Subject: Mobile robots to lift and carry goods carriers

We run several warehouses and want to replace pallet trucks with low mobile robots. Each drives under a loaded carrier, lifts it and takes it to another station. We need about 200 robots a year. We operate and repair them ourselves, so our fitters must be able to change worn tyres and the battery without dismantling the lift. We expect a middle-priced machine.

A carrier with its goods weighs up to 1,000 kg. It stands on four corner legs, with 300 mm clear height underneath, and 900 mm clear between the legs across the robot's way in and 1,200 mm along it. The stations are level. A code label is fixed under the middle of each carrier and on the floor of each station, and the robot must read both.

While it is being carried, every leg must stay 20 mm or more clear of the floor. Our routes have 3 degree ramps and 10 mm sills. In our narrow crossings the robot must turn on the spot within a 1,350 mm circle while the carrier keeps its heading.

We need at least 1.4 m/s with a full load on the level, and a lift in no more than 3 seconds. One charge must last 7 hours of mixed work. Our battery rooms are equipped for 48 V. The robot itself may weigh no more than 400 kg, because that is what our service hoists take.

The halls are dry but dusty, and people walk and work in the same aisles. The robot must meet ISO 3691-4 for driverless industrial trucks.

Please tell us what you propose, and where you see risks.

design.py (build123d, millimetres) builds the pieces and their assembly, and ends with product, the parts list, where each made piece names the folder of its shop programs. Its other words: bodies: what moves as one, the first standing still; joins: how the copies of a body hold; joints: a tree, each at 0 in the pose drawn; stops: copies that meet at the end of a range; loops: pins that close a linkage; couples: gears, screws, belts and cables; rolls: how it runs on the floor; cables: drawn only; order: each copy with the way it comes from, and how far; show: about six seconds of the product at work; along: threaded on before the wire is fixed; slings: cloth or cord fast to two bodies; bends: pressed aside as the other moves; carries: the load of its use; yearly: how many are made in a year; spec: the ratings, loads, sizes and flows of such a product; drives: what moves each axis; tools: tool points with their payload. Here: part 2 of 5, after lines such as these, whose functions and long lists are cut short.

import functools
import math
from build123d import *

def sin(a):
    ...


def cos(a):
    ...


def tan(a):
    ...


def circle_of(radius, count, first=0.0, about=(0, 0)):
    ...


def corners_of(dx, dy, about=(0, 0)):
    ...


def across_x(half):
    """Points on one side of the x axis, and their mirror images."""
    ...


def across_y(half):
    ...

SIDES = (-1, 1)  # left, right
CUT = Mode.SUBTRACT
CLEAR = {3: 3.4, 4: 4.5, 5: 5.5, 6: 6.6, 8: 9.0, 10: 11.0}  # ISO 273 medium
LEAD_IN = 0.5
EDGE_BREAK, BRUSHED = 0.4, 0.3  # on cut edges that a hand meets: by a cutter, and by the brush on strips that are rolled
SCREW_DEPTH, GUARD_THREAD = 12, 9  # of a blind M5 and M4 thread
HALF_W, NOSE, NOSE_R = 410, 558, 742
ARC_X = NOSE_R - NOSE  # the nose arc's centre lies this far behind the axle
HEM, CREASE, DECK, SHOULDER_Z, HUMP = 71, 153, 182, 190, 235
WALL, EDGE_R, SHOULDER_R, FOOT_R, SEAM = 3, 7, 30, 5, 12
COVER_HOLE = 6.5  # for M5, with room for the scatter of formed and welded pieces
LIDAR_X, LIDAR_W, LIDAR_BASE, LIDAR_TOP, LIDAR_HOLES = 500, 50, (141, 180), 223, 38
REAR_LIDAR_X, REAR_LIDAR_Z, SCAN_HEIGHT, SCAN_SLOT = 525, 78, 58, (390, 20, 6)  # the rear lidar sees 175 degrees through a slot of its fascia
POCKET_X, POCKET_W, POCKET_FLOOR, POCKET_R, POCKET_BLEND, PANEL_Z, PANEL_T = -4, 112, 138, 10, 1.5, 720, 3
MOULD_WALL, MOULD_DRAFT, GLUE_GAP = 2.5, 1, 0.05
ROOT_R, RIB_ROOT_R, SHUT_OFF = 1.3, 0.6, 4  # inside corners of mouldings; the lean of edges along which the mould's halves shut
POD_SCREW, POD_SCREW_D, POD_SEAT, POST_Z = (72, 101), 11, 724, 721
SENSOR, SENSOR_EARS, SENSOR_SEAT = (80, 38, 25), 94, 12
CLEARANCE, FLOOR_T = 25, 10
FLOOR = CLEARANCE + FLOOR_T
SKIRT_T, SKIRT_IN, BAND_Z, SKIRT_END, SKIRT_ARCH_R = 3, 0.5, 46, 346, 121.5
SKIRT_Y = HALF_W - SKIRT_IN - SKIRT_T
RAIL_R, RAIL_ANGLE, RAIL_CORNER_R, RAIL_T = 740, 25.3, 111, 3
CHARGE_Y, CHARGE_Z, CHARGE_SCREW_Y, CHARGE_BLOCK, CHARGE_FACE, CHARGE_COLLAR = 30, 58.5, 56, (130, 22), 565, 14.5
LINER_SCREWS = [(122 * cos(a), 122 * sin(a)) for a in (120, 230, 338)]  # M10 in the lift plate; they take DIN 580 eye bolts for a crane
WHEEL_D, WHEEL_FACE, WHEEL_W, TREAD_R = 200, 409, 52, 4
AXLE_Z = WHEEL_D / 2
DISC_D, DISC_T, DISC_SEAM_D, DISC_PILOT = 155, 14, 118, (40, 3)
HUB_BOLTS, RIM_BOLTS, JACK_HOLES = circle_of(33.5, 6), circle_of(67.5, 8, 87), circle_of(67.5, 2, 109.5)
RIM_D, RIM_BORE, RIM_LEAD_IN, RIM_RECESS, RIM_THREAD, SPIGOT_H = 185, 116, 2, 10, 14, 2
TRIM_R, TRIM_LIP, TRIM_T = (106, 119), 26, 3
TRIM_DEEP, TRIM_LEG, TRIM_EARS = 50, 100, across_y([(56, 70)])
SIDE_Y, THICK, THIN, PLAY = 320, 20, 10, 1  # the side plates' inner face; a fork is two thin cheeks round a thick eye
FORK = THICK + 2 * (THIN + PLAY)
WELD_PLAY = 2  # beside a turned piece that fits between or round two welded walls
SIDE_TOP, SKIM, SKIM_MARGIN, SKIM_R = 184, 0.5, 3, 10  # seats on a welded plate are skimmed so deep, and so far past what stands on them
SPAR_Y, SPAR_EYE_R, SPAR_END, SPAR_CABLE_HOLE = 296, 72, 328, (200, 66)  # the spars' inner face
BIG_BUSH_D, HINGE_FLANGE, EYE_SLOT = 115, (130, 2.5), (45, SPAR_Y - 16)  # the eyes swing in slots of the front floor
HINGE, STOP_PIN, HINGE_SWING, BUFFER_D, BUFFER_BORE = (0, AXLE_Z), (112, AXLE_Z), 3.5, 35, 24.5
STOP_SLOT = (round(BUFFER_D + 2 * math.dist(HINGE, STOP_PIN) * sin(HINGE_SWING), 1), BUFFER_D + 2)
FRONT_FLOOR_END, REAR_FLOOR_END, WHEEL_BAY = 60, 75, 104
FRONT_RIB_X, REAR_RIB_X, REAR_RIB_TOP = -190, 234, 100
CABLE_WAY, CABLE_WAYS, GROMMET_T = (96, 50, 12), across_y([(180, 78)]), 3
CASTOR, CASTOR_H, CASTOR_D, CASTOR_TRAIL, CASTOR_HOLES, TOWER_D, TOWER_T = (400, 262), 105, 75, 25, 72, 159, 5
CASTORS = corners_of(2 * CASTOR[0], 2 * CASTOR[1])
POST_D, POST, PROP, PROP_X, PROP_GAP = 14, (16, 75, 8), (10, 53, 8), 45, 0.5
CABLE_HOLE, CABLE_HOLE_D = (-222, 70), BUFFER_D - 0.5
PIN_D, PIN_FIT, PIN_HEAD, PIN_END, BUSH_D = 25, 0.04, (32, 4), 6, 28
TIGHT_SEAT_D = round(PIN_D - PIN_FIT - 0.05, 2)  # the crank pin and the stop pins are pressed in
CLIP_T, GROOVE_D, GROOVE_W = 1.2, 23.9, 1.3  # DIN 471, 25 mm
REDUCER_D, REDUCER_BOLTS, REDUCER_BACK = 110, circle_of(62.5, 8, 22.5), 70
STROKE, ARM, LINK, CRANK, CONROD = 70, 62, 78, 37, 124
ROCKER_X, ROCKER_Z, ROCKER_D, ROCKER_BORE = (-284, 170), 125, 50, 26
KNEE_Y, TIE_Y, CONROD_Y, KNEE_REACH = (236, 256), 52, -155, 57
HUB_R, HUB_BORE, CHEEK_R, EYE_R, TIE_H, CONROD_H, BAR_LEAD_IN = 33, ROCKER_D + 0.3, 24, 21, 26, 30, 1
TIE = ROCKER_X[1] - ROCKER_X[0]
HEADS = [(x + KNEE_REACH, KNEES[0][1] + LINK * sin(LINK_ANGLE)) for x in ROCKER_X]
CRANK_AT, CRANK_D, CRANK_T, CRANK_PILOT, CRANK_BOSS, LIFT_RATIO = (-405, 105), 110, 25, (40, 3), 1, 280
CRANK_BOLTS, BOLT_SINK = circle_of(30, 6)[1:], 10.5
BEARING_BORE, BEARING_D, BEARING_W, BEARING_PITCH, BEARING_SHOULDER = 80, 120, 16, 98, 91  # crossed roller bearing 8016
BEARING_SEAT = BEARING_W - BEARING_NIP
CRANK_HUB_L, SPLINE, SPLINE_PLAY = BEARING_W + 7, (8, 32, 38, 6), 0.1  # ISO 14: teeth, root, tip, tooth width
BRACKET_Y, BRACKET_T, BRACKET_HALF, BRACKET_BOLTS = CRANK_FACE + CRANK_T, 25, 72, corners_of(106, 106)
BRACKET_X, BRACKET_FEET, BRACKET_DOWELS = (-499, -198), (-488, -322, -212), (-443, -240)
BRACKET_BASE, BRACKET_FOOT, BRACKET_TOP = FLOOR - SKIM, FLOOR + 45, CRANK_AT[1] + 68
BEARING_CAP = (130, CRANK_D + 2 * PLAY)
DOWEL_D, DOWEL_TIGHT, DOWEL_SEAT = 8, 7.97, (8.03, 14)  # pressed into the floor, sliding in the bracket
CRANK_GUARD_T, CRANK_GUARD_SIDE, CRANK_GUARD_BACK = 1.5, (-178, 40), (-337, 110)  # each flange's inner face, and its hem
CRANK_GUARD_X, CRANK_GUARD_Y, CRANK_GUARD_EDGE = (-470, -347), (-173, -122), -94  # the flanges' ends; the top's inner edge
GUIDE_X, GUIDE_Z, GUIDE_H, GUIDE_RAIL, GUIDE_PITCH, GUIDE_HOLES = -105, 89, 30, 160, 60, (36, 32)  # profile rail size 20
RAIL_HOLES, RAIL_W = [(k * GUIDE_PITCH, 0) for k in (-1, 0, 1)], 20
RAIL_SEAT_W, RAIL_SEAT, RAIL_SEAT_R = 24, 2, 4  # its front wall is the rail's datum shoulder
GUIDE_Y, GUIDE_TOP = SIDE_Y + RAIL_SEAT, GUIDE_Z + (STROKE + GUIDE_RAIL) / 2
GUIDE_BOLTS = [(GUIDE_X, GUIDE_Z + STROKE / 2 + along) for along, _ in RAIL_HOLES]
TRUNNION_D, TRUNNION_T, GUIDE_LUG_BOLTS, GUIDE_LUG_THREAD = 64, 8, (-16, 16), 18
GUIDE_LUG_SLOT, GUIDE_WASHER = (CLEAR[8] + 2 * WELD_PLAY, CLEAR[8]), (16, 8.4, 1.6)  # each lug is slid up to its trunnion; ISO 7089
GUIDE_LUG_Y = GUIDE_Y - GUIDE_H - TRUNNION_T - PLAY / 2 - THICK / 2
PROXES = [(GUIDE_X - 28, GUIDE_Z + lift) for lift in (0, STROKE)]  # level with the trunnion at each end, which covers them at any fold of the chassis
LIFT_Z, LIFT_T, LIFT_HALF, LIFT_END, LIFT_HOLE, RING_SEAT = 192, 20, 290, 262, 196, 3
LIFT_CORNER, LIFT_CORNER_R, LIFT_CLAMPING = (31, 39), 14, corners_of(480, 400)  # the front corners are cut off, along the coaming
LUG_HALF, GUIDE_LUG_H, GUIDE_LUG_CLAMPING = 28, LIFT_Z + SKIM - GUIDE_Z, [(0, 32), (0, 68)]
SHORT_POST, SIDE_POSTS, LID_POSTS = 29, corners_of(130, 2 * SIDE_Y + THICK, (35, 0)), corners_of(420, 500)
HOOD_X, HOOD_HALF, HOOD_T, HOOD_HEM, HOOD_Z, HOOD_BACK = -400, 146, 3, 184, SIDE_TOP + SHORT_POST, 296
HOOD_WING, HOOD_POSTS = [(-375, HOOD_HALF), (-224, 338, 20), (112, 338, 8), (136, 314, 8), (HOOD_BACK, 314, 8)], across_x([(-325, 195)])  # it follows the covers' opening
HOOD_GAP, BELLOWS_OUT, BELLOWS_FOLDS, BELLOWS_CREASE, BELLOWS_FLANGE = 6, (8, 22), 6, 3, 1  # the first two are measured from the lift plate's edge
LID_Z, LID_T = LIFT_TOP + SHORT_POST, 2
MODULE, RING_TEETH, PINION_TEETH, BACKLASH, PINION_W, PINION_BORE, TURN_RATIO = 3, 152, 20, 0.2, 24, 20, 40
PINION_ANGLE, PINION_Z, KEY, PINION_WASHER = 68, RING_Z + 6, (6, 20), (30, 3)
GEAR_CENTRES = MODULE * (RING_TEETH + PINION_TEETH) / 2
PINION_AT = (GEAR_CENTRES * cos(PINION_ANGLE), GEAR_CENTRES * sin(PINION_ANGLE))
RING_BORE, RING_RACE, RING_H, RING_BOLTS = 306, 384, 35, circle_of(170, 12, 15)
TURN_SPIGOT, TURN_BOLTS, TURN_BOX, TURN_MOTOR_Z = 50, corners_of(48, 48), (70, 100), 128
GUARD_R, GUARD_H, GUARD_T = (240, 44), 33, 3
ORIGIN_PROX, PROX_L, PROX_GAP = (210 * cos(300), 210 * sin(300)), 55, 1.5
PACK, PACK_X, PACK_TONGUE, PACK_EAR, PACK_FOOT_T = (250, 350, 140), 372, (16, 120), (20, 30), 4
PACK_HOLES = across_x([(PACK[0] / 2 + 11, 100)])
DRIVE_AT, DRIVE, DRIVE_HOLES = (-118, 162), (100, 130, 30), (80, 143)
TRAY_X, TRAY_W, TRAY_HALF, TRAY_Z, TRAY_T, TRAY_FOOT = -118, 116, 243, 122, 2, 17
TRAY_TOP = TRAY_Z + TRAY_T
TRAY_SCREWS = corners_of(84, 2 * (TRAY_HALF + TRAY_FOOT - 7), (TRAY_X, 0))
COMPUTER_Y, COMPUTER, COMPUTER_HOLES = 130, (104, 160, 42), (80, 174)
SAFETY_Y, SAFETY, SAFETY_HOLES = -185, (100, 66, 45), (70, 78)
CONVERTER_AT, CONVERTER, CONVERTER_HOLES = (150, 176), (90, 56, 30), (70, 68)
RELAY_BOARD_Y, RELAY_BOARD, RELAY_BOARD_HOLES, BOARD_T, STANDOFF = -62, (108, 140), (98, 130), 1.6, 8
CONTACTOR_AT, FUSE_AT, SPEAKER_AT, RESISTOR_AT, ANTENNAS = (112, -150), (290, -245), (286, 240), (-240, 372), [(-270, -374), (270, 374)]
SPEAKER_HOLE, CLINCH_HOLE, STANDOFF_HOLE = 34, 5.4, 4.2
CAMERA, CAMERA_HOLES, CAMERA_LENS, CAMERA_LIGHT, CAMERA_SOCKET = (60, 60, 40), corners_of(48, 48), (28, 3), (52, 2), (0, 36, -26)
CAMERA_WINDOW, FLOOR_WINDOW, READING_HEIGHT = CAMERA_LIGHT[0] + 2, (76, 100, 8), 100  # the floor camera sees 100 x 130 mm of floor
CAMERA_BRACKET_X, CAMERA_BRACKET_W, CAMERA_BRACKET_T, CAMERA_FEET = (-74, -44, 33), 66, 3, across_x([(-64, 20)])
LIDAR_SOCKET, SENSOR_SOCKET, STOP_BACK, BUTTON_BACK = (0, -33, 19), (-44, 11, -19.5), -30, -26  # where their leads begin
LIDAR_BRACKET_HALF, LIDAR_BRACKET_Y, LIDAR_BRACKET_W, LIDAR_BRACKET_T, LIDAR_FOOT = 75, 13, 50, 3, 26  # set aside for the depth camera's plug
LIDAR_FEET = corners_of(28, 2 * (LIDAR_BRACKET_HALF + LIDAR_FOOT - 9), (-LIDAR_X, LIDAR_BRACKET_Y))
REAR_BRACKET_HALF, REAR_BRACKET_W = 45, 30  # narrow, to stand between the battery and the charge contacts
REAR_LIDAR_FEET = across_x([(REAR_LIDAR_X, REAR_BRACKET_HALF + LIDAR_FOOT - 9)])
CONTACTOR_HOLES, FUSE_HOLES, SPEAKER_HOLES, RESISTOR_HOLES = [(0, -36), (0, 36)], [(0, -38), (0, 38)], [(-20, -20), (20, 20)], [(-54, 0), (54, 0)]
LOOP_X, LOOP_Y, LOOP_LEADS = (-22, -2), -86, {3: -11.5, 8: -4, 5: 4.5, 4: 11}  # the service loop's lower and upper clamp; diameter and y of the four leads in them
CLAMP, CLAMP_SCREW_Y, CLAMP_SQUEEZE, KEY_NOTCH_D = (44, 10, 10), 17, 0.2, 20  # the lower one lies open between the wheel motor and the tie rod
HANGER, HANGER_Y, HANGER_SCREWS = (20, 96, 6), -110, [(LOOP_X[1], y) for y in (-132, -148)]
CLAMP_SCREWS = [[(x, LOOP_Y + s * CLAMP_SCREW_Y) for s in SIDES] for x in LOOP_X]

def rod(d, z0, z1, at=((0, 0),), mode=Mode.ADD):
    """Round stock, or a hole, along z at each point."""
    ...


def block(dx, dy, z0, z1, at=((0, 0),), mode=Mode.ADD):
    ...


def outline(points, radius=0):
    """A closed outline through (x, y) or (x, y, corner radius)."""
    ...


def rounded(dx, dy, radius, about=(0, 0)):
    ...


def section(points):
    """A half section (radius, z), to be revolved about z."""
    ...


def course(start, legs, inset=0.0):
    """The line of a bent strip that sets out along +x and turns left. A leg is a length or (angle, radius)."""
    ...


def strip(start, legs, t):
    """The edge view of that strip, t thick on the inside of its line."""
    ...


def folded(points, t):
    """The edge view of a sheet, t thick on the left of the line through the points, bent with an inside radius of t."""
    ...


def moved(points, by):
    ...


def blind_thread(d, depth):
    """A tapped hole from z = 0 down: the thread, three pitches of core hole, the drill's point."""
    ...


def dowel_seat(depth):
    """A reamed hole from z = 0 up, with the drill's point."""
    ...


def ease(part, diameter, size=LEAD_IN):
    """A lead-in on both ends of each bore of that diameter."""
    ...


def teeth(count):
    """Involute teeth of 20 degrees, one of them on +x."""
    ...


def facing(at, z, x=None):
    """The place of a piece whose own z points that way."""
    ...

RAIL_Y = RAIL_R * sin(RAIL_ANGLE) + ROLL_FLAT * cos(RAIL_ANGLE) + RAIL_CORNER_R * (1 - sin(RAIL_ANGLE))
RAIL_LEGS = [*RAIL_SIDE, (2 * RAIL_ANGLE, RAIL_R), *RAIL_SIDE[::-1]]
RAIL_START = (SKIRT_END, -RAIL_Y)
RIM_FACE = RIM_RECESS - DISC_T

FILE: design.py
RIM_PROFILE = [(RIM_BORE / 2 + LEAD_IN, -DISC_T), (RIM_BORE / 2, -DISC_T - LEAD_IN), (RIM_BORE / 2, RIM_LEAD_IN - WHEEL_W), (RIM_BORE / 2 + RIM_LEAD_IN, -WHEEL_W),
               (RIM_D / 2, -WHEEL_W), (RIM_D / 2, RIM_FACE), (DISC_D / 2, RIM_FACE), (DISC_D / 2, -DISC_T)]
DISC_BACK, DISC_R, SPIGOT_R = DISC_T + SPIGOT_H, DISC_D / 2 - 0.2, RIM_BORE / 2 - 0.02
HUB_SINK, RIM_SINK, PLUG_SINK, DISC_BREAK = 9, 6.5, 3, 0.3


def make_wheel_rim():
    hole = blind_thread(6, RIM_THREAD)
    with BuildPart() as rim:
        revolve(section(RIM_PROFILE), Axis.Z)
        with Locations(*[(x, y, -DISC_T) for x, y in RIM_BOLTS]):
            add(hole, mode=CUT)
    return rim.part


def make_wheel_tread():
    outer, lip = WHEEL_D / 2, DISC_D / 2
    with BuildPart() as tread:
        revolve(section([(lip, 0), (outer, 0, TREAD_R), (outer, -WHEEL_W, TREAD_R), (RIM_D / 2, -WHEEL_W), (RIM_D / 2, RIM_FACE), (lip, RIM_FACE)]), Axis.Z)
    return tread.part


def make_wheel_disc():
    r, spigot, pilot = DISC_R, SPIGOT_R, DISC_PILOT[0] / 2
    with BuildPart() as disc:
        revolve(section([(0, 0), (r - DISC_BREAK, 0), (r, -DISC_BREAK), (r, -DISC_T), (spigot, -DISC_T), (spigot, LEAD_IN - DISC_BACK), (spigot - LEAD_IN, -DISC_BACK),
                         (pilot + LEAD_IN, -DISC_BACK), (pilot, LEAD_IN - DISC_BACK), (pilot, DISC_PILOT[1] + 0.5 - DISC_BACK), (0, DISC_PILOT[1] + 0.5 - DISC_BACK)]), Axis.Z)
        revolve(section([(DISC_SEAM_D / 2 - 0.5, 0), (DISC_SEAM_D / 2, -0.5), (DISC_SEAM_D / 2 + 0.5, 0)]), Axis.Z, mode=CUT)
        rod(CLEAR[6], -DISC_BACK, 0, HUB_BOLTS + RIM_BOLTS, CUT)
        rod(11, -HUB_SINK, 0, HUB_BOLTS, CUT)
        rod(11, -RIM_SINK, 0, RIM_BOLTS, CUT)
        rod(8, -DISC_BACK, 0, JACK_HOLES, CUT)  # M8, to jack the rim off
        rod(15, -PLUG_SINK, 0, JACK_HOLES, CUT)
        chamfer(disc.edges().filter_by(GeomType.CIRCLE).group_by(Axis.Z)[-1].filter_by(lambda e: e.radius < 10), DISC_BREAK)
    return disc.part


TRIM_BACK = SIDE_Y + THICK - HALF_W


def trim_wall(z, t=0.0):
    """A point of the drafted mudguard's section, t outside its inner face."""
    return TRIM_R[0] + t + z * tan(MOULD_DRAFT), z


def trim_ends():
    """The planes of the arch's ends and of the leg's two sides; they lean in toward the back, and face the piece."""
    sides = [Plane((0, 0, -TRIM_DEEP), z_dir=(s * cos(TRIM_LEG / 2), sin(TRIM_LEG / 2), tan(SHUT_OFF))) for s in SIDES]
    return Plane((0, CLEARANCE - AXLE_Z, 0), z_dir=(0, 1, tan(SHUT_OFF))), sides


def make_arch_trim():
    """The arch, a mudguard behind it, and a leg that is screwed to the side plate."""
    inner, outer = TRIM_R
    lean = TRIM_LIP * tan(MOULD_DRAFT)
    arch_section = [trim_wall(-1), (inner + 1, 0), (outer - 1, 0), (outer, -1), (outer - lean, -TRIM_LIP), (outer + lean - TRIM_T, -TRIM_LIP), (outer - TRIM_T, -TRIM_T, 1),
                    (*trim_wall(-TRIM_T, TRIM_T), 1), trim_wall(-TRIM_DEEP, TRIM_T), trim_wall(-TRIM_DEEP)]
    leg_section = [trim_wall(-TRIM_DEEP), trim_wall(-TRIM_DEEP, TRIM_T), trim_wall(TRIM_BACK, TRIM_T), (82, TRIM_BACK), (82, TRIM_BACK + TRIM_T), (*trim_wall(TRIM_BACK + TRIM_T), 1)]
    ends, sides = trim_ends()
    with BuildPart() as trim:
        revolve(section(leg_section), Axis.Z, 180)
        for plane in sides:
            split(bisect_by=plane)
        rod(CLEAR[5], TRIM_BACK, TRIM_BACK + TRIM_T, TRIM_EARS, CUT)
        revolve(Rot(0, 0, -90) * section(arch_section), Axis.Z)
        split(bisect_by=ends)
    return trim.part


# ======== Bought pieces that show ========


def make_lidar():
    low, high = 0, LIDAR_BASE[1] - LIDAR_BASE[0]
    top = LIDAR_TOP - LIDAR_BASE[0]
    with BuildPart() as lidar:
        extrude(rounded(LIDAR_W, LIDAR_W, 3), high)
        revolve(section([(0, high), (24.5, high), (24, high + 4), (20, top - 11), (20.5, top - 11), (20.5, top, 1.5), (17, top), (17, top - 0.5), (0, top - 0.5)]), Axis.Z)
        rod(4, low, 8, corners_of(LIDAR_HOLES, LIDAR_HOLES), CUT)
        with Locations(*[Rot(0, 0, a) * facing(LIDAR_SOCKET, (0, -1, 0)) for a in (0, 180)]):
            rod(12, -8, 0)  # M12 sockets: Ethernet with 24 V; the field's choice and its outputs
    return lidar.part


def make_depth_camera():
    with BuildPart() as camera:
        extrude(rounded(*SENSOR[:2], 4), -SENSOR[2])
        extrude(Pos(0, 0, -SENSOR_SEAT) * rounded(SENSOR_EARS + 8, 14, 3), -2)
        rod(3.2, -SENSOR[2], 0, across_y([(SENSOR_EARS / 2, 0)]), CUT)
        with Locations(facing(SENSOR_SOCKET, (-1, 0, 0))):
            rod(8, -6, 0)  # M8 socket
    return camera.part


def make_stop_body():
    with BuildPart() as body:
        rod(27, 0, 5)
        rod(22, -13, 0)  # M22 x 1.5
        rod(20, STOP_BACK, -13)  # two opening contacts
        rod(16.3, 0, 5, mode=CUT)
    return body.part


def make_stop_head():
    with BuildPart() as head:
        revolve(section([(0, 4), (8, 4), (8, 10), (15.5, 10, 1), (15.5, 22, 3), (4.5, 22), (4.5, 21.3), (0, 21.3)]), Axis.Z)
    return head.part


def make_stop_nut():
    with BuildPart() as nut:
        rod(28, -PANEL_T - 6, -PANEL_T)
        rod(3, -PANEL_T - 6, -PANEL_T, circle_of(14, 8), CUT)
        rod(22, -PANEL_T - 6, -PANEL_T, mode=CUT)
    return nut.part


def make_push_button():
    with BuildPart() as button:
        revolve(section([(0, 1.8), (6.5, 1.8), (6.5, 1), (7, 1), (7, 1.8), (8.5, 1.8), (9, 1.2), (9, 0), (8, 0), (8, -14), (7, -14), (7, BUTTON_BACK), (0, BUTTON_BACK)]), Axis.Z)
    return button.part


def make_service_socket():
    with BuildPart() as socket:
        revolve(section([(0, 2), (9, 2), (10, 1), (10, 0), (8, 0), (8, -14), (7, -14), (7, BUTTON_BACK), (0, BUTTON_BACK)]), Axis.Z)
        rod(11, -10, 2, mode=CUT)
        rod(2, -10, -2, across_y([(2.5, 0)]))
    return socket.part


def make_push_button_nut():
    with BuildPart() as nut:
        with BuildSketch(Plane.XY.offset(-PANEL_T)):
            RegularPolygon(9.5, 6, major_radius=False)
            Circle(8, mode=CUT)
        extrude(amount=-3)
    return nut.part


def make_wheel_plug():
    with BuildPart() as plug:
        rod(14, 0, 2.8)
        rod(8, -8, 0)
        block(8, 1.4, 1.3, 2.8, mode=CUT)
    return plug.part


# ======== Frames. Upright plates are drawn flat: their x and y are the robot's x (or y) and z ========

DRIVES_AT = [(DRIVE_AT[0], s * DRIVE_AT[1]) for s in SIDES]
DRIVE_SCREWS = [p for at in DRIVES_AT for p in corners_of(*DRIVE_HOLES, at)]
REST_PADS = [(GUIDE_X, s * GUIDE_LUG_Y) for s in SIDES]
BRACKET_MID = BRACKET_Y + BRACKET_T / 2
FLOOR_DOWELS = [(x, BRACKET_MID) for x in BRACKET_DOWELS]
CRANK_GUARD_SCREWS = [(CRANK_AT[0] + s * 35, BRACKET_MID) for s in SIDES]
PACK_SCREWS = moved(PACK_HOLES, (PACK_X, 0))
FRONT_UNIT_SCREWS = DRIVE_SCREWS + moved(RESISTOR_HOLES, RESISTOR_AT) + CAMERA_FEET
FRONT_FLOOR_TAPS = {4: FRONT_UNIT_SCREWS + CLAMP_SCREWS[0], 5: TRAY_SCREWS + LIDAR_FEET, 6: REST_PADS + ANTENNAS[:1], 10: [(x, BRACKET_MID) for x in BRACKET_FEET]}
REAR_UNIT_SCREWS, CONVERTER_SCREWS = moved(CONTACTOR_HOLES, CONTACTOR_AT) + moved(FUSE_HOLES, FUSE_AT) + moved(SPEAKER_HOLES, SPEAKER_AT), corners_of(*CONVERTER_HOLES, CONVERTER_AT)
REAR_FLOOR_TAPS = {4: REAR_UNIT_SCREWS + CONVERTER_SCREWS, 5: REAR_LIDAR_FEET, 6: PACK_SCREWS + ANTENNAS[1:]}


def floor_outline(front):
    bay, end = (SIDE_Y + THICK - 2, -FRONT_FLOOR_END) if front else (SIDE_Y, REAR_FLOOR_END)
    slot = [(end, SIDE_Y), (EYE_SLOT[0], SIDE_Y), EYE_SLOT, (end, EYE_SLOT[1])] * front
    right = [(SKIRT_END, RAIL_Y - RAIL_T), (SKIRT_END, SKIRT_Y), (WHEEL_BAY, SKIRT_Y), (WHEEL_BAY, bay), (end, bay), *slot]
    face = Face(Wire([*course(RAIL_START, RAIL_LEGS, RAIL_T), *Polyline(*across_x(right), mode=Mode.PRIVATE).edges()]))
    return face.rotate(Axis.Z, 180 * front)


def skimmed(dx, dy, about):
    """The milled seat for a foot of that size."""
    return rounded(dx + 2 * SKIM_MARGIN, dy + 2 * SKIM_MARGIN, SKIM_R, about)


def bracket_seat():
    return skimmed(BRACKET_X[1] - BRACKET_X[0], BRACKET_T, (sum(BRACKET_X) / 2, BRACKET_MID))


def floor_plate(front):
    rim = floor_outline(front)
    with BuildPart() as plate:
        extrude(rim, FLOOR_T, dir=(0, 0, 1))
        rod(TOWER_D - 2 * TOWER_T, 0, FLOOR_T, CASTORS[:2] if front else CASTORS[2:], CUT)
        if front:
            extrude(rounded(*FLOOR_WINDOW), FLOOR_T, mode=CUT)
        else:
            rod(SPEAKER_HOLE, 0, FLOOR_T, [SPEAKER_AT], CUT)
        chamfer(plate.edges().group_by(Axis.Z)[0], EDGE_BREAK)
        for d, points in (FRONT_FLOOR_TAPS if front else REAR_FLOOR_TAPS).items():
            rod(d, 0, FLOOR_T, points, CUT)
            chamfer(plate.edges(Select.LAST).group_by(Axis.Z)[0], EDGE_BREAK)
        if front:
            extrude(Pos(0, 0, FLOOR_T) * bracket_seat(), -SKIM, mode=CUT)
            rod(DOWEL_TIGHT, 0, FLOOR_T, FLOOR_DOWELS, CUT)
    return plate.part


def make_front_floor():
    return floor_plate(True)


def make_rear_floor():
    return floor_plate(False)


SIDE_PLATE_TAPS = {5: moved(TRIM_EARS, (0, AXLE_Z)), 6: moved(REDUCER_BOLTS, (0, AXLE_Z))}
SIDE_PLATE_SEATS = {REDUCER_D: [HINGE], PIN_D: [(ROCKER_X[0], ROCKER_Z)]}
SIDE_PLATE_CLAMPING = [(-300, 62), (-172, 120), (112, 158)]
SPAR_SEATS = {BIG_BUSH_D: [HINGE], TIGHT_SEAT_D: [STOP_PIN], PIN_D: [(ROCKER_X[1], ROCKER_Z)]}


def rail_seat():
    """It runs out through the side plate's top edge."""
    return rounded(RAIL_SEAT_W, GUIDE_RAIL + 4 * RAIL_SEAT_R, RAIL_SEAT_R, (GUIDE_X + (RAIL_SEAT_W - RAIL_W) / 2, GUIDE_TOP - GUIDE_RAIL / 2 + RAIL_SEAT_R))


def side_plate_outline():
    return outline([(-343, FLOOR), (FRONT_FLOOR_END, FLOOR), (FRONT_FLOOR_END + 10, FLOOR + 10, 5), (145, FLOOR + 15, 25), (145, SIDE_TOP, 25), (-60, SIDE_TOP, 10), (-80, GUIDE_TOP, 10),
                    (-150, GUIDE_TOP, 15), (-205, 148, 20), (-250, 148, 20), (-268, 157, 20), (-314, 157, 25), (-314, CASTOR_H, 4), (-343, CASTOR_H)])


def make_side_plate():
    """Carries a wheel reducer, a guide rail and the front rocker's axle; its slot stops the chassis hinge. The rail lies in the inner seat, its screws in the outer."""
    with BuildPart() as plate:
        extrude(side_plate_outline(), THICK)
        for z in (0, THICK - RAIL_SEAT):
            extrude(Pos(0, 0, z) * rail_seat(), RAIL_SEAT, mode=CUT)
        for d, points in SIDE_PLATE_SEATS.items():
            rod(d, 0, THICK, points, CUT)
            ease(plate, d)
        with BuildSketch(), Locations(STOP_PIN):
            SlotOverall(*STOP_SLOT, rotation=90)
        extrude(amount=THICK, mode=CUT)
        rod(CABLE_HOLE_D, 0, THICK, [CABLE_HOLE], CUT)
        rod(CLEAR[6], 0, THICK, GUIDE_BOLTS, CUT)
        rod(CLEAR[8], 0, THICK, SIDE_PLATE_CLAMPING, CUT)
        rod(8, 0, THICK, PROXES, CUT)  # M8 x 1
        for d, points in SIDE_PLATE_TAPS.items():
            rod(d, 0, THICK, points, CUT)
    return plate.part


def cheek_plate(rim, pins):
    """A thin plate with reamed holes for pins."""
    with BuildPart() as plate:
        extrude(rim, THIN, dir=(0, 0, 1))
        rod(PIN_D, 0, THIN, pins, CUT)
        ease(plate, PIN_D)
    return plate.part


def make_rear_spar():
    """Its eye turns on the wheel reducer's case."""
    top = AXLE_Z + SPAR_EYE_R
    with BuildPart() as spar:
        with BuildSketch():
            add(outline([(0, FLOOR), (SPAR_END, FLOOR), (SPAR_END, CASTOR_H), (314, CASTOR_H, 10), (ROCKER_X[1], 160, 30), (40, top, 30), (0, top)]))
            with Locations(HINGE):
                Circle(SPAR_EYE_R)
        extrude(amount=THICK)
        for d, points in SPAR_SEATS.items():
            rod(d, 0, THICK, points, CUT)
            ease(spar, d)
        rod(CABLE_HOLE_D, 0, THICK, [SPAR_CABLE_HOLE], CUT)
    return spar.part


def make_front_rib():
    with BuildPart() as rib:
        extrude(outline(across_y([(SIDE_Y, FLOOR), (SIDE_Y, 120)])), THIN)
        for s, at in zip(SIDES, CABLE_WAYS[::-1]):
            extrude(rounded(34, 56, 6, (s * TIE_Y, 74)), THIN, mode=CUT)
            extrude(rounded(*CABLE_WAY, at), THIN, mode=CUT)
    return rib.part


def make_rear_rib():
    """The battery's tongue goes under it."""
    with BuildPart() as rib:
        extrude(outline(across_y([(SPAR_Y, FLOOR), (SPAR_Y, 58), (205, 58, 10), (PACK[1] / 2, REAR_RIB_TOP, 10)])), THIN)
        extrude(rounded(PACK_TONGUE[1] + 2, 2 * (PACK_FOOT_T + 0.6), 0.5, (0, FLOOR)), THIN, mode=CUT)
    return rib.part


def make_castor_tower():
    with BuildPart() as tower:
        rod(TOWER_D, 0, CASTOR_H - FLOOR)
        rod(TOWER_D - 2 * TOWER_T, 0, CASTOR_H - FLOOR, mode=CUT)
    return tower.part


def make_tower_top():
    """Its square corner lies on the side plate or the spar."""
    with BuildPart() as top:
        with BuildSketch():
            Circle(TOWER_D / 2)
            Rectangle(TOWER_D / 2, TOWER_D / 2, align=Align.MIN)
        extrude(amount=THIN)
        rod(CLEAR[10], 0, THIN, corners_of(CASTOR_HOLES, CASTOR_HOLES), CUT)
    return top.part


def round_post(high):
    hole = blind_thread(5, SCREW_DEPTH)
    with BuildPart() as post:
        rod(POST_D, 0, high)
        with Locations((0, 0, high)):
            add(hole, mode=CUT)
    return post.part


def make_deck_post():
    return round_post(DECK - WALL - FLOOR)


def make_hood_post():
    return round_post(HOOD_Z - FLOOR)


def make_side_post():
    """Carries the hood on a side plate, or the bellows' lid on the lift plate."""
    return round_post(SHORT_POST)


def make_fascia_post():
    with BuildPart() as post:
        extrude(outline(across_y([(POST[0] / 2, FLOOR), (POST[0] / 2, FLOOR + POST[1], 4)])), POST[2])
        rod(5, 0, POST[2], [(0, POD_SCREW[1])], CUT)
    return post.part


def make_pod_prop():
    """Stands on a castor tower and takes the slap on a stop button."""
    with BuildPart() as prop:
        extrude(outline(across_y([(PROP[0] / 2, 0), (PROP[0] / 2, PROP[1], 3)])), PROP[2])
    return prop.part


def make_rib_grommet():
    wide, high, r = CABLE_WAY
    with BuildPart() as grommet:
        extrude(rounded(wide + 0.6, high + 0.6, r + 0.3), THIN)
        extrude(rounded(wide - 2 * GROMMET_T, high - 2 * GROMMET_T, r - GROMMET_T), THIN, mode=CUT)
    return grommet.part


def make_stop_buffer():
    """Also lines the cable holes of side plates and spars."""
    with BuildPart() as sleeve:
        rod(BUFFER_D, 0, THICK)
        rod(BUFFER_BORE, 0, THICK, mode=CUT)
    return sleeve.part


# ======== Pins and lift linkage ========

SHANK_R = (PIN_D - PIN_FIT) / 2
GROOVE_Z = -FORK - WELD_PLAY
PIN_TIP = -FORK - PIN_END
SUPPORT_Y = (SIDE_Y, SPAR_Y)  # inner faces of the plates that carry the front and the rear axle
AXLE_GRIP = tuple(2 * (y + THICK) for y in SUPPORT_Y)
ROCKER_L = tuple(2 * (y - WELD_PLAY) for y in SUPPORT_Y)


def make_pivot_pin():
    """z = 0 is the underside of its head."""
    head, high = PIN_HEAD[0] / 2, PIN_HEAD[1]
    with BuildPart() as pin:
        revolve(section([(0, high), (head - LEAD_IN, high), (head, high - LEAD_IN), (head, 0), (SHANK_R - 0.4, 0), (SHANK_R - 0.4, -2), (SHANK_R, -2), (SHANK_R, GROOVE_Z), (GROOVE_D / 2, GROOVE_Z),
                         (GROOVE_D / 2, GROOVE_Z - GROOVE_W), (SHANK_R, GROOVE_Z - GROOVE_W), (SHANK_R, PIN_TIP + 1), (SHANK_R - 1, PIN_TIP), (0, PIN_TIP)]), Axis.Z)
    return pin.part


def axle(grip):
    groove, tip = grip / 2 + WELD_PLAY, grip / 2 + PIN_END
    half = [(SHANK_R, groove), (GROOVE_D / 2, groove), (GROOVE_D / 2, groove + GROOVE_W), (SHANK_R, groove + GROOVE_W), (SHANK_R, tip - 1), (SHANK_R - 1, tip), (0, tip)]
    with BuildPart() as bar:
        revolve(section(across_x(half[::-1])), Axis.Z)
    return bar.part


def make_front_axle():
    return axle(AXLE_GRIP[0])


def make_rear_axle():
    return axle(AXLE_GRIP[1])


def rocker_tube(length):
    end, seat = length / 2, length / 2 - THICK
    half = [(ROCKER_BORE / 2, seat), (BUSH_D / 2, seat), (BUSH_D / 2, end - LEAD_IN), (BUSH_D / 2 + LEAD_IN, end), (ROCKER_D / 2 - LEAD_IN, end), (ROCKER_D / 2, end - LEAD_IN)]
    with BuildPart() as tube:
        revolve(section(across_x(half)), Axis.Z)
    return tube.part


def make_front_rocker_tube():
    return rocker_tube(ROCKER_L[0])


def make_rear_rocker_tube():
    return rocker_tube(ROCKER_L[1])


def make_rocker_arm():
    """One cheek of a knee's lower link, or of the fork for a tie rod or the connecting rod."""
    a = math.degrees(math.acos((HUB_R - CHEEK_R) / ARM))
    with BuildSketch() as rim:
        add(outline(across_x([(HUB_R * cos(a), HUB_R * sin(a)), (ARM + CHEEK_R * cos(a), CHEEK_R * sin(a))])))
        Circle(HUB_R)
        with Locations((ARM, 0)):
            Circle(CHEEK_R)
        Circle(HUB_BORE / 2, mode=CUT)
    return cheek_plate(rim.sketch, [(ARM, 0)])


def bar_outline(length, waist):
    with BuildSketch() as rim:
        if waist < 2 * EYE_R:
            with Locations((0, 0), (length, 0)):
                Circle(EYE_R)
            Rectangle(length, waist, align=(Align.MIN, Align.CENTER))
            fillet(rim.vertices().filter_by(lambda v: abs(abs(v.Y) - waist / 2) < 0.01), 20)
        else:
            SlotCenterPoint((length / 2, 0), (length, 0), waist)
    return rim.sketch.face()

def two_eyes(length, waist):
    """A thick bar with a bush seat at each end; its chamfered edges lead it into the forks."""
    rim = bar_outline(length, waist)
    with BuildPart() as bar:
        extrude(rim, THICK, dir=(0, 0, 1))
        chamfer(bar.edges().filter_by(Axis.Z, reverse=True), BAR_LEAD_IN)
        rod(BUSH_D, 0, THICK, [(0, 0), (length, 0)], CUT)
        ease(bar, BUSH_D)
    return bar.part


def make_upper_link():
    return two_eyes(LINK, 2 * EYE_R)


def make_tie_rod():
    return two_eyes(TIE, TIE_H)


def make_connecting_rod():
    return two_eyes(CONROD, CONROD_H)


CRANK_HEAD_SINK = CRANK_T - THICK


def make_crank():
    """z = 0 lies on the bearing's inner ring."""
    with BuildPart() as crank:
        rod(CRANK_D, CRANK_BOSS, CRANK_T)
        ease(crank, CRANK_D)
        rod(BEARING_SHOULDER, 0, CRANK_BOSS)
        rod(CRANK_PILOT[0] - 0.04, -CRANK_PILOT[1], 0)
        chamfer(crank.edges().sort_by(Axis.Z)[0], LEAD_IN)
        rod(PIN_HEAD[0] + 1, 0, CRANK_HEAD_SINK, [(CRANK, 0)], CUT)
        rod(TIGHT_SEAT_D, 0, CRANK_T, [(CRANK, 0)], CUT)
        rod(CLEAR[10], 0, CRANK_T, CRANK_BOLTS, CUT)
        rod(17, CRANK_T - BOLT_SINK, CRANK_T, CRANK_BOLTS, CUT)
    return crank.part


def spline_teeth(play=0.0):
    count, _, tip, wide = SPLINE
    with BuildSketch() as shape, PolarLocations(0, count // 2, angular_range=180):
        Rectangle(tip + 2 * play, wide + play)
    return shape.sketch.face()


HUB_RECESS, SPLINE_BORE = CRANK_PILOT[1] + 0.5, SPLINE[1] + 2 * SPLINE_PLAY


def make_crank_hub():
    """With the crank it clamps the bearing's inner ring. Its spline has play all round, and takes only torque from the reducer."""
    journal, flange, pilot, bore, slots = BEARING_BORE / 2, BEARING_SHOULDER / 2, CRANK_PILOT[0] / 2, SPLINE_BORE / 2, spline_teeth(SPLINE_PLAY)
    with BuildPart() as hub:
        revolve(section([(bore, -HUB_RECESS), (pilot, -HUB_RECESS), (pilot, -LEAD_IN), (pilot + LEAD_IN, 0), (journal - LEAD_IN, 0), (journal, -LEAD_IN), (journal, -BEARING_SEAT),
                         (flange, -BEARING_SEAT), (flange, LEAD_IN - CRANK_HUB_L), (flange - LEAD_IN, -CRANK_HUB_L), (bore + 1, -CRANK_HUB_L), (bore, 1 - CRANK_HUB_L)]), Axis.Z)
        extrude(slots, CRANK_HUB_L, dir=(0, 0, -1), mode=CUT)
        rod(10, -CRANK_HUB_L, 0, CRANK_BOLTS, CUT)
    return hub.part


def make_bearing_cap():
    """The reducer's four bolts draw it on to the bearing's outer ring."""
    with BuildPart() as cap:
        extrude(rounded(BEARING_CAP[0], BEARING_CAP[0], 10), THIN)
        rod(BEARING_CAP[1], 0, THIN, mode=CUT)
        rod(CLEAR[10], 0, THIN, BRACKET_BOLTS, CUT)
    return cap.part


def bracket_outline(base=BRACKET_BASE):
    (front, back), low, high = BRACKET_X, CRANK_AT[0] - BRACKET_HALF, CRANK_AT[0] + BRACKET_HALF
    return outline([(front, base), (back, base), (back, BRACKET_FOOT, 3), (high, BRACKET_FOOT, 2), (high, BRACKET_TOP, 10), (low, BRACKET_TOP, 10), (low, BRACKET_FOOT, 2), (front, BRACKET_FOOT, 3)])


def make_lift_bracket():
    """Its foot, the bearing's seat and the reducer's pilot are milled in one set-up."""
    hole, seat = blind_thread(4, GUARD_THREAD), dowel_seat(DOWEL_SEAT[1])
    pilot, race, shoulder = REDUCER_D / 2, BEARING_D / 2, BRACKET_T - BEARING_SEAT
    bore = section([(0, 0), (pilot + LEAD_IN, 0), (pilot, LEAD_IN), (pilot, shoulder), (race, shoulder), (race, BRACKET_T - LEAD_IN), (race + LEAD_IN, BRACKET_T), (0, BRACKET_T)])
    with BuildPart() as bracket:
        extrude(bracket_outline(), BRACKET_T)
        revolve(Pos(*CRANK_AT) * bore, Axis((*CRANK_AT, 0), (0, 0, 1)), mode=CUT)
        rod(CLEAR[10], 0, BRACKET_T, moved(BRACKET_BOLTS, CRANK_AT), CUT)
        with Locations(facing((0, BRACKET_BASE, BRACKET_T / 2), (0, 1, 0))):
            rod(CLEAR[10], 0, BRACKET_FOOT - BRACKET_BASE, [(p, 0) for p in BRACKET_FEET], CUT)
            with Locations(*[(p, 0) for p in BRACKET_DOWELS]):
                add(seat, mode=CUT)
        with Locations(*[facing((p, BRACKET_TOP, BRACKET_T / 2), (0, 1, 0)) for p, _ in CRANK_GUARD_SCREWS]):
            add(hole, mode=CUT)
    return bracket.part


def make_crank_guard():
    """Keeps leads and hands off the crank and its rod, also with the front cover off."""
    (side, side_hem), (back, back_hem), (x0, x1), (y0, y1) = CRANK_GUARD_SIDE, CRANK_GUARD_BACK, CRANK_GUARD_X, CRANK_GUARD_Y
    with BuildPart() as guard:
        extrude(Plane.YZ.offset(x0) * folded([(side, side_hem), (side, BRACKET_TOP), (CRANK_GUARD_EDGE, BRACKET_TOP)], CRANK_GUARD_T), x1 - x0, dir=(1, 0, 0))
        extrude(Plane.XZ.offset(-y0) * folded([(x0, BRACKET_TOP), (back, BRACKET_TOP), (back, back_hem)], CRANK_GUARD_T), y1 - y0, dir=(0, 1, 0))
        rod(CLEAR[4], BRACKET_TOP, BRACKET_TOP + CRANK_GUARD_T, CRANK_GUARD_SCREWS, CUT)
    return guard.part


TRUNNION_TIP, TRUNNION_SINK = TRUNNION_T + PLAY + THICK, 5.2
TRUNNION_HOLES = corners_of(*GUIDE_HOLES)


def make_guide_trunnion():
    with BuildPart() as trunnion:
        revolve(section([(0, 0), (TRUNNION_D / 2 - LEAD_IN, 0), (TRUNNION_D / 2, LEAD_IN), (TRUNNION_D / 2, TRUNNION_T - LEAD_IN), (TRUNNION_D / 2 - LEAD_IN, TRUNNION_T), (SHANK_R, TRUNNION_T),
                         (SHANK_R, TRUNNION_TIP - 1), (SHANK_R - 1, TRUNNION_TIP), (0, TRUNNION_TIP)]), Axis.Z)
        rod(CLEAR[5], 0, TRUNNION_T, TRUNNION_HOLES, CUT)
        rod(9, TRUNNION_T - TRUNNION_SINK, TRUNNION_T, TRUNNION_HOLES, CUT)
    return trunnion.part


def hanger(height):
    """The outline of a lug that hangs from the lift plate, about its pin."""
    with BuildSketch() as rim:
        a = math.degrees(math.atan2(height, LUG_HALF) - math.acos(CHEEK_R / math.hypot(LUG_HALF, height)))
        add(outline(across_y([(CHEEK_R * cos(a), CHEEK_R * sin(a)), (LUG_HALF, height)])))
        Circle(CHEEK_R)
    return rim.sketch


def make_guide_lug():
    """Its top edge and its bush seat are milled in one set-up."""
    rim, hole = hanger(GUIDE_LUG_H), blind_thread(8, GUIDE_LUG_THREAD)
    with BuildPart() as lug:
        extrude(rim, THICK, dir=(0, 0, 1))
        rod(BUSH_D, 0, THICK, mode=CUT)
        ease(lug, BUSH_D)
        rod(CLEAR[8], 0, THICK, GUIDE_LUG_CLAMPING, CUT)
        with Locations(*[facing((x, GUIDE_LUG_H, THICK / 2), (0, 1, 0)) for x in GUIDE_LUG_BOLTS]):
            add(hole, mode=CUT)
    return lug.part


def make_head_lug():
    return cheek_plate(hanger(LIFT_Z - HEADS[0][1]), [(0, 0)])


LIFT_PLATE_TAPS = {4: HANGER_SCREWS, 10: RING_BOLTS + LINER_SCREWS}
GUIDE_LUG_SCREWS = [(GUIDE_X + x, s * GUIDE_LUG_Y) for s in SIDES for x in GUIDE_LUG_BOLTS]
TURN_BOLT_SINK = 6.5


def guide_lug_slots():
    return [Pos(*p) * SlotOverall(*GUIDE_LUG_SLOT, rotation=90) for p in GUIDE_LUG_SCREWS]


def guide_lug_seats():
    """Each runs out through the plate's edge."""
    return [skimmed(2 * LUG_HALF, 2 * THICK + 2 * WELD_PLAY, (GUIDE_X, s * (GUIDE_LUG_Y + THICK / 2))) for s in SIDES]


def lift_outline(more=0.0):
    """The lift plate from above, or a line so far outside it."""
    rim = outline(across_x([(-LIFT_END, LIFT_HALF - LIFT_CORNER[1]), (LIFT_CORNER[0] - LIFT_END, LIFT_HALF), (LIFT_END, LIFT_HALF)]), LIFT_CORNER_R)
    return Face(rim.outer_wire().offset_2d(more)) if more else rim


def lift_hole():
    """Its notch lets a straight key down to the lower cable clamp's outer screw."""
    with BuildSketch() as shape:
        Circle(LIFT_HOLE / 2)
        with Locations(CLAMP_SCREWS[0][0]):
            Circle(KEY_NOTCH_D / 2)
        fillet(shape.vertices().filter_by(lambda v: v.Y < -1 and abs(math.hypot(v.X, v.Y) - LIFT_HOLE / 2) < 0.01), 3)
    return shape.sketch.face()


def make_lift_plate():
    """The recess seats and centres the slewing ring; it is milled after welding, in one set-up with the pinion's seat. So are the guide lugs' seats underneath."""
    slots, seats, hole = guide_lug_slots(), guide_lug_seats(), lift_hole()
    with BuildPart() as plate:
        extrude(lift_outline(), LIFT_T)
        rod(RING_RACE, LIFT_T - RING_SEAT, LIFT_T, mode=CUT)
        chamfer(plate.edges(Select.LAST).filter_by(GeomType.CIRCLE).sort_by(Axis.Z)[-1], LEAD_IN)
        extrude(hole, LIFT_T, dir=(0, 0, 1), mode=CUT)
        for seat in seats:
            extrude(seat, SKIM, mode=CUT)
        rod(TURN_SPIGOT, 0, LIFT_T, [PINION_AT], CUT)
        rod(CLEAR[6], 0, LIFT_T, moved(TURN_BOLTS, PINION_AT), CUT)
        rod(11, LIFT_T - TURN_BOLT_SINK, LIFT_T, moved(TURN_BOLTS, PINION_AT), CUT)
        for slot in slots:
            extrude(slot, LIFT_T, mode=CUT)
        rod(CLEAR[8], 0, LIFT_T, LIFT_CLAMPING, CUT)
        rod(8, 0, LIFT_T, [ORIGIN_PROX], CUT)  # M8 x 1
        for d, points in LIFT_PLATE_TAPS.items():
            rod(d, 0, LIFT_T, points, CUT)
    return plate.part


GUARD_LEAN = math.degrees(math.asin((GUARD_R[0] - GUARD_R[1]) / GEAR_CENTRES))
GUARD_FLAT = GEAR_CENTRES * cos(GUARD_LEAN)
GUARD_LEGS = [GUARD_FLAT / 2 - 1, (180 + 2 * GUARD_LEAN, GUARD_R[0]), GUARD_FLAT, (180 - 2 * GUARD_LEAN, GUARD_R[1]), GUARD_FLAT / 2 - 1]
GUARD_START, GUARD_TURN = (-GUARD_LEGS[0], -GUARD_R[0]), Rot(0, 0, PINION_ANGLE - GUARD_LEAN - 180)


def make_gear_guard():
    with BuildPart() as guard:
        extrude(strip(GUARD_START, GUARD_LEGS, GUARD_T), GUARD_H, dir=(0, 0, 1))
    return guard.part


HOOD_LINE = [(HOOD_X + HOOD_T, HOOD_HEM), (HOOD_X + HOOD_T, HOOD_Z), (HOOD_BACK, HOOD_Z)]


def make_lift_hood():
    """The black sheet that closes the coaming's front, and frames the lift plate as the bellows' foot; it stands still on the front frame."""
    with BuildPart() as hood:
        extrude(Plane.XZ * folded(HOOD_LINE, HOOD_T), HOOD_HALF, both=True)
        extrude(Pos(0, 0, HOOD_Z) * outline(across_x(HOOD_WING)), HOOD_T)
        extrude(Pos(0, 0, HOOD_Z) * lift_outline(HOOD_GAP), HOOD_T, dir=(0, 0, 1), mode=CUT)
        rod(COVER_HOLE, HOOD_Z, HOOD_Z + HOOD_T, HOOD_POSTS + SIDE_POSTS, CUT)
    return hood.part


def make_bellows():
    """It works from 9 to 130 mm high: the lift takes it from 25 to 95, and the chassis' fold 15 more or less. Its end frames are bonded to hood and lid."""
    (inner, outer), low, high = BELLOWS_OUT, HOOD_Z + HOOD_T, LID_Z
    pleat = (high - low - 2 * BELLOWS_FLANGE) / (2 * BELLOWS_FOLDS)
    creases = [(inner + BELLOWS_CREASE if k % 2 else outer, low + BELLOWS_FLANGE + k * pleat) for k in range(2 * BELLOWS_FOLDS + 1)]
    profile = outline([(inner, low), (outer, low), *creases, (outer, high), (inner, high), (inner, high - BELLOWS_FLANGE), *moved(creases[::-1], (-BELLOWS_CREASE, 0)), (inner, low + BELLOWS_FLANGE)])
    way = lift_outline().outer_wire()
    start = Plane(origin=way @ 0, x_dir=Vector(0, 0, 1).cross(way % 0), z_dir=way % 0)
    with BuildPart() as bellows:
        sweep(start * profile, way)
    return bellows.part


def make_bellows_lid():
    """Rides on the lift frame, 7 mm under the top plate, and closes the room between gear guard and bellows."""
    guard = course(GUARD_START, GUARD_LEGS, -PLAY)
    opening = GUARD_TURN * Face(Wire([*guard, Edge.make_line(guard[-1] @ 1, guard[0] @ 0)]))
    with BuildPart() as lid:
        extrude(lift_outline(BELLOWS_OUT[1]), LID_T, dir=(0, 0, 1))
        extrude(opening, LID_T, dir=(0, 0, 1), mode=CUT)
        rod(COVER_HOLE, 0, LID_T, LID_POSTS, CUT)
    return lid.part


KEYWAY_TO = PINION_BORE / 2 + 2.8  # DIN 6885, 6 x 6


def make_pinion():
    with BuildPart() as pinion:
        extrude(teeth(PINION_TEETH), PINION_W, dir=(0, 0, 1))
        rod(PINION_BORE, 0, PINION_W, mode=CUT)
        ease(pinion, PINION_BORE)
        block(KEYWAY_TO, KEY[0], 0, PINION_W, [(KEYWAY_TO / 2, 0)], CUT)
    return pinion.part


def make_pinion_washer():
    with BuildPart() as washer:
        rod(PINION_WASHER[0], 0, PINION_WASHER[1])
        rod(CLEAR[6], 0, PINION_WASHER[1], mode=CUT)
    return washer.part


# ======== Brackets and boards ========


def hat(half, top, foot, t):
    """The underside of a bridge that stands on the floor plate: y, z."""
    return across_y([(-half - foot, FLOOR), (t - half, FLOOR), (t - half, top - t)])


TRAY_LINE = hat(TRAY_HALF, TRAY_TOP, TRAY_FOOT, TRAY_T)
TRAY_NUTS = corners_of(*COMPUTER_HOLES, (TRAY_X, COMPUTER_Y)) + corners_of(*SAFETY_HOLES, (TRAY_X, SAFETY_Y))
TRAY_STANDOFFS = corners_of(*RELAY_BOARD_HOLES, (TRAY_X, RELAY_BOARD_Y))
LIDAR_LINE = moved(hat(LIDAR_BRACKET_HALF, LIDAR_BASE[0], LIDAR_FOOT, LIDAR_BRACKET_T), (LIDAR_BRACKET_Y, 0))
LIDAR_SCREWS = corners_of(LIDAR_HOLES, LIDAR_HOLES, (-LIDAR_X, 0))
REAR_LIDAR_LINE = hat(REAR_BRACKET_HALF, REAR_LIDAR_Z, LIDAR_FOOT, LIDAR_BRACKET_T)
REAR_LIDAR_SCREWS = corners_of(LIDAR_HOLES, LIDAR_HOLES, (REAR_LIDAR_X, 0))
CAMERA_Z = READING_HEIGHT + CAMERA_LENS[1]
CAMERA_LINE = [*[(x, FLOOR) for x in CAMERA_BRACKET_X[:2]], *[(x, CAMERA_Z - CAMERA_BRACKET_T) for x in CAMERA_BRACKET_X[1:]]]


def make_electronics_tray():
    with BuildPart() as tray:
        extrude(Plane.YZ.offset(TRAY_X) * folded(TRAY_LINE, TRAY_T), TRAY_W / 2, both=True)
        rod(CLEAR[5], FLOOR, FLOOR + TRAY_T, TRAY_SCREWS, CUT)
        rod(CLINCH_HOLE, TRAY_Z, TRAY_TOP, TRAY_NUTS, CUT)
        rod(STANDOFF_HOLE, TRAY_Z, TRAY_TOP, TRAY_STANDOFFS, CUT)
    return tray.part


def make_lidar_bracket():
    with BuildPart() as bracket:
        extrude(Plane.YZ.offset(-LIDAR_X) * folded(LIDAR_LINE, LIDAR_BRACKET_T), LIDAR_BRACKET_W / 2, both=True)
        rod(CLEAR[5], FLOOR, FLOOR + LIDAR_BRACKET_T, LIDAR_FEET, CUT)
        rod(CLEAR[4], LIDAR_BASE[0] - LIDAR_BRACKET_T, LIDAR_BASE[0], LIDAR_SCREWS, CUT)
    return bracket.part


def make_rear_lidar_bracket():
    under = REAR_LIDAR_Z - LIDAR_BRACKET_T
    with BuildPart() as bracket:
        extrude(Plane.YZ.offset(REAR_LIDAR_X) * folded(REAR_LIDAR_LINE, LIDAR_BRACKET_T), REAR_BRACKET_W / 2, both=True)
        extrude(Pos(REAR_LIDAR_X, 0, under) * rounded(LIDAR_W, LIDAR_W, 3), LIDAR_BRACKET_T)
        rod(CLEAR[5], FLOOR, FLOOR + LIDAR_BRACKET_T, REAR_LIDAR_FEET, CUT)
        rod(CLEAR[4], under, REAR_LIDAR_Z, REAR_LIDAR_SCREWS, CUT)
    return bracket.part


def make_camera_bracket():
    """Stands between the tie rods and holds the floor camera over its window."""
    under = CAMERA_Z - CAMERA_BRACKET_T
    with BuildPart() as bracket:
        extrude(Plane.XZ * folded(CAMERA_LINE, CAMERA_BRACKET_T), CAMERA_BRACKET_W / 2, both=True)
        rod(CLEAR[4], FLOOR, FLOOR + CAMERA_BRACKET_T, CAMERA_FEET, CUT)
        rod(CAMERA_WINDOW, under, CAMERA_Z, mode=CUT)
        rod(CLEAR[4], under, CAMERA_Z, CAMERA_HOLES, CUT)
    return bracket.part


def make_cable_hanger():
    with BuildPart() as plate:
        extrude(rounded(*HANGER[:2], 4, (LOOP_X[1], HANGER_Y)), HANGER[2])
        rod(CLEAR[4], 0, HANGER[2], HANGER_SCREWS, CUT)
        rod(4, 0, HANGER[2], CLAMP_SCREWS[1], CUT)
    return plate.part


def clamp_outline():
    with BuildSketch() as shape:
        Rectangle(*CLAMP[:2], align=(Align.CENTER, Align.MIN))
        for d, x in LOOP_LEADS.items():
            with Locations((x, -CLAMP_SQUEEZE)):
                Circle(d / 2, mode=CUT)
    return shape.sketch.face()


def make_cable_clamp():
    """One jaw of two; they meet on y = 0."""
    with BuildPart() as jaw:
        extrude(clamp_outline(), CLAMP[2] / 2, both=True)
        with Locations(Rot(-90, 0, 0)):
            rod(CLEAR[4], 0, CLAMP[1], across_y([(CLAMP_SCREW_Y, 0)]), CUT)
    return jaw.part


def make_relay_board():
    with BuildPart() as board:
        extrude(rounded(*RELAY_BOARD, 3), BOARD_T)
        rod(3.2, 0, BOARD_T, corners_of(*RELAY_BOARD_HOLES), CUT)
    return board.part


CHARGE_SEAT, CHARGE_BACK, CHARGE_SCREW_SEAT = CHARGE_FACE - 2, NOSE - 8, CHARGE_FACE - 4
CONTACT_HEAD, CONTACT_FLATS, CONTACT_SHANK, CONTACT_STEM, CONTACT_THREAD, CONTACT_WASHER = (18, 4), 16, 10, 24, 9, (14, 6.4, 1.5)
CONTACT_SHOULDER = CHARGE_SEAT - CHARGE_BACK + 0.3  # it stands proud of the nylon, so that the nut clamps copper only


def contact_head(play=0.0):
    with BuildSketch() as shape:
        Circle(CONTACT_HEAD[0] / 2 + play)
        Rectangle(2 * CONTACT_HEAD[0], CONTACT_FLATS + 2 * play, mode=Mode.INTERSECT)
    return shape.sketch.face()


def make_charge_block():
    """Its own z is the robot's x."""
    contacts, screws, recess = across_y([(CHARGE_Y, CHARGE_Z)]), across_y([(CHARGE_SCREW_Y, CHARGE_Z)]), contact_head(0.25)
    with BuildPart() as holder:
        extrude(Pos(0, 0, CHARGE_BACK) * rounded(*CHARGE_BLOCK, 4, (0, CHARGE_Z)), CHARGE_FACE - CHARGE_BACK)
        with Locations((0, CHARGE_Z, -ARC_X)):
            Cylinder(NOSE_R - SKIRT_IN + 0.02, 2 * CHARGE_BLOCK[1], rotation=(90, 0, 0), mode=CUT)
        rod(CHARGE_COLLAR - 0.4, CHARGE_BACK, CHARGE_SEAT, contacts)
        rod(CONTACT_SHANK + 0.4, CHARGE_BACK, CHARGE_FACE, contacts, CUT)
        for point in contacts:
            extrude(Pos(*point, CHARGE_SEAT) * recess, CHARGE_FACE - CHARGE_SEAT, mode=CUT)
        rod(CLEAR[3], CHARGE_BACK, CHARGE_FACE, screws, CUT)
        rod(6.5, CHARGE_SCREW_SEAT, CHARGE_FACE, screws, CUT)
    return holder.part


CONTACT_PROFILE = [(2.4, -CONTACT_STEM), (3, 0.6 - CONTACT_STEM), (3, -CONTACT_SHOULDER), (CONTACT_SHANK / 2, -CONTACT_SHOULDER), (CONTACT_SHANK / 2, 0), (CONTACT_HEAD[0] / 2, 0)]  # M6


def make_charge_contact():
    """Its flats hold it against the spanner."""
    (r, high), head = (CONTACT_HEAD[0] / 2, CONTACT_HEAD[1]), contact_head()
    with BuildPart() as contact:
        revolve(section([(0, -CONTACT_STEM), *CONTACT_PROFILE, (r, high - 1), (r - 1, high), (0, high)]), Axis.Z)
        extrude(head, CONTACT_STEM, both=True, mode=Mode.INTERSECT)
    return contact.part


# ======== Bought drives; +z is the way that the output points ========

BIG_SERVO, SMALL_SERVO = (80, 160, 19, 90), (60, 128, 14, 70)  # flange, length with brake and encoder, shaft, bolt circle
SOCKET_D, SOCKET_H = (16, 12, 12), 10  # power with brake, encoder, and on the wheel motors the safe encoder
BIG_SOCKETS = [facing((BIG_SERVO[0] / 2 + SOCKET_H, 0, back - BIG_SERVO[1]), (1, 0, 0)) for back in (50, 16, 33)]
SMALL_SOCKETS = [facing((x, 0, -SMALL_SERVO[1] - SOCKET_H), (0, 0, -1)) for x in (-14, 14)]
OUTPUT_Z = WHEEL_FACE - DISC_BACK - SIDE_Y - THICK
LIFT_REDUCER_L, LIFT_FLANGE, LIFT_PILOT = 108, (130, 15), (94, 6)
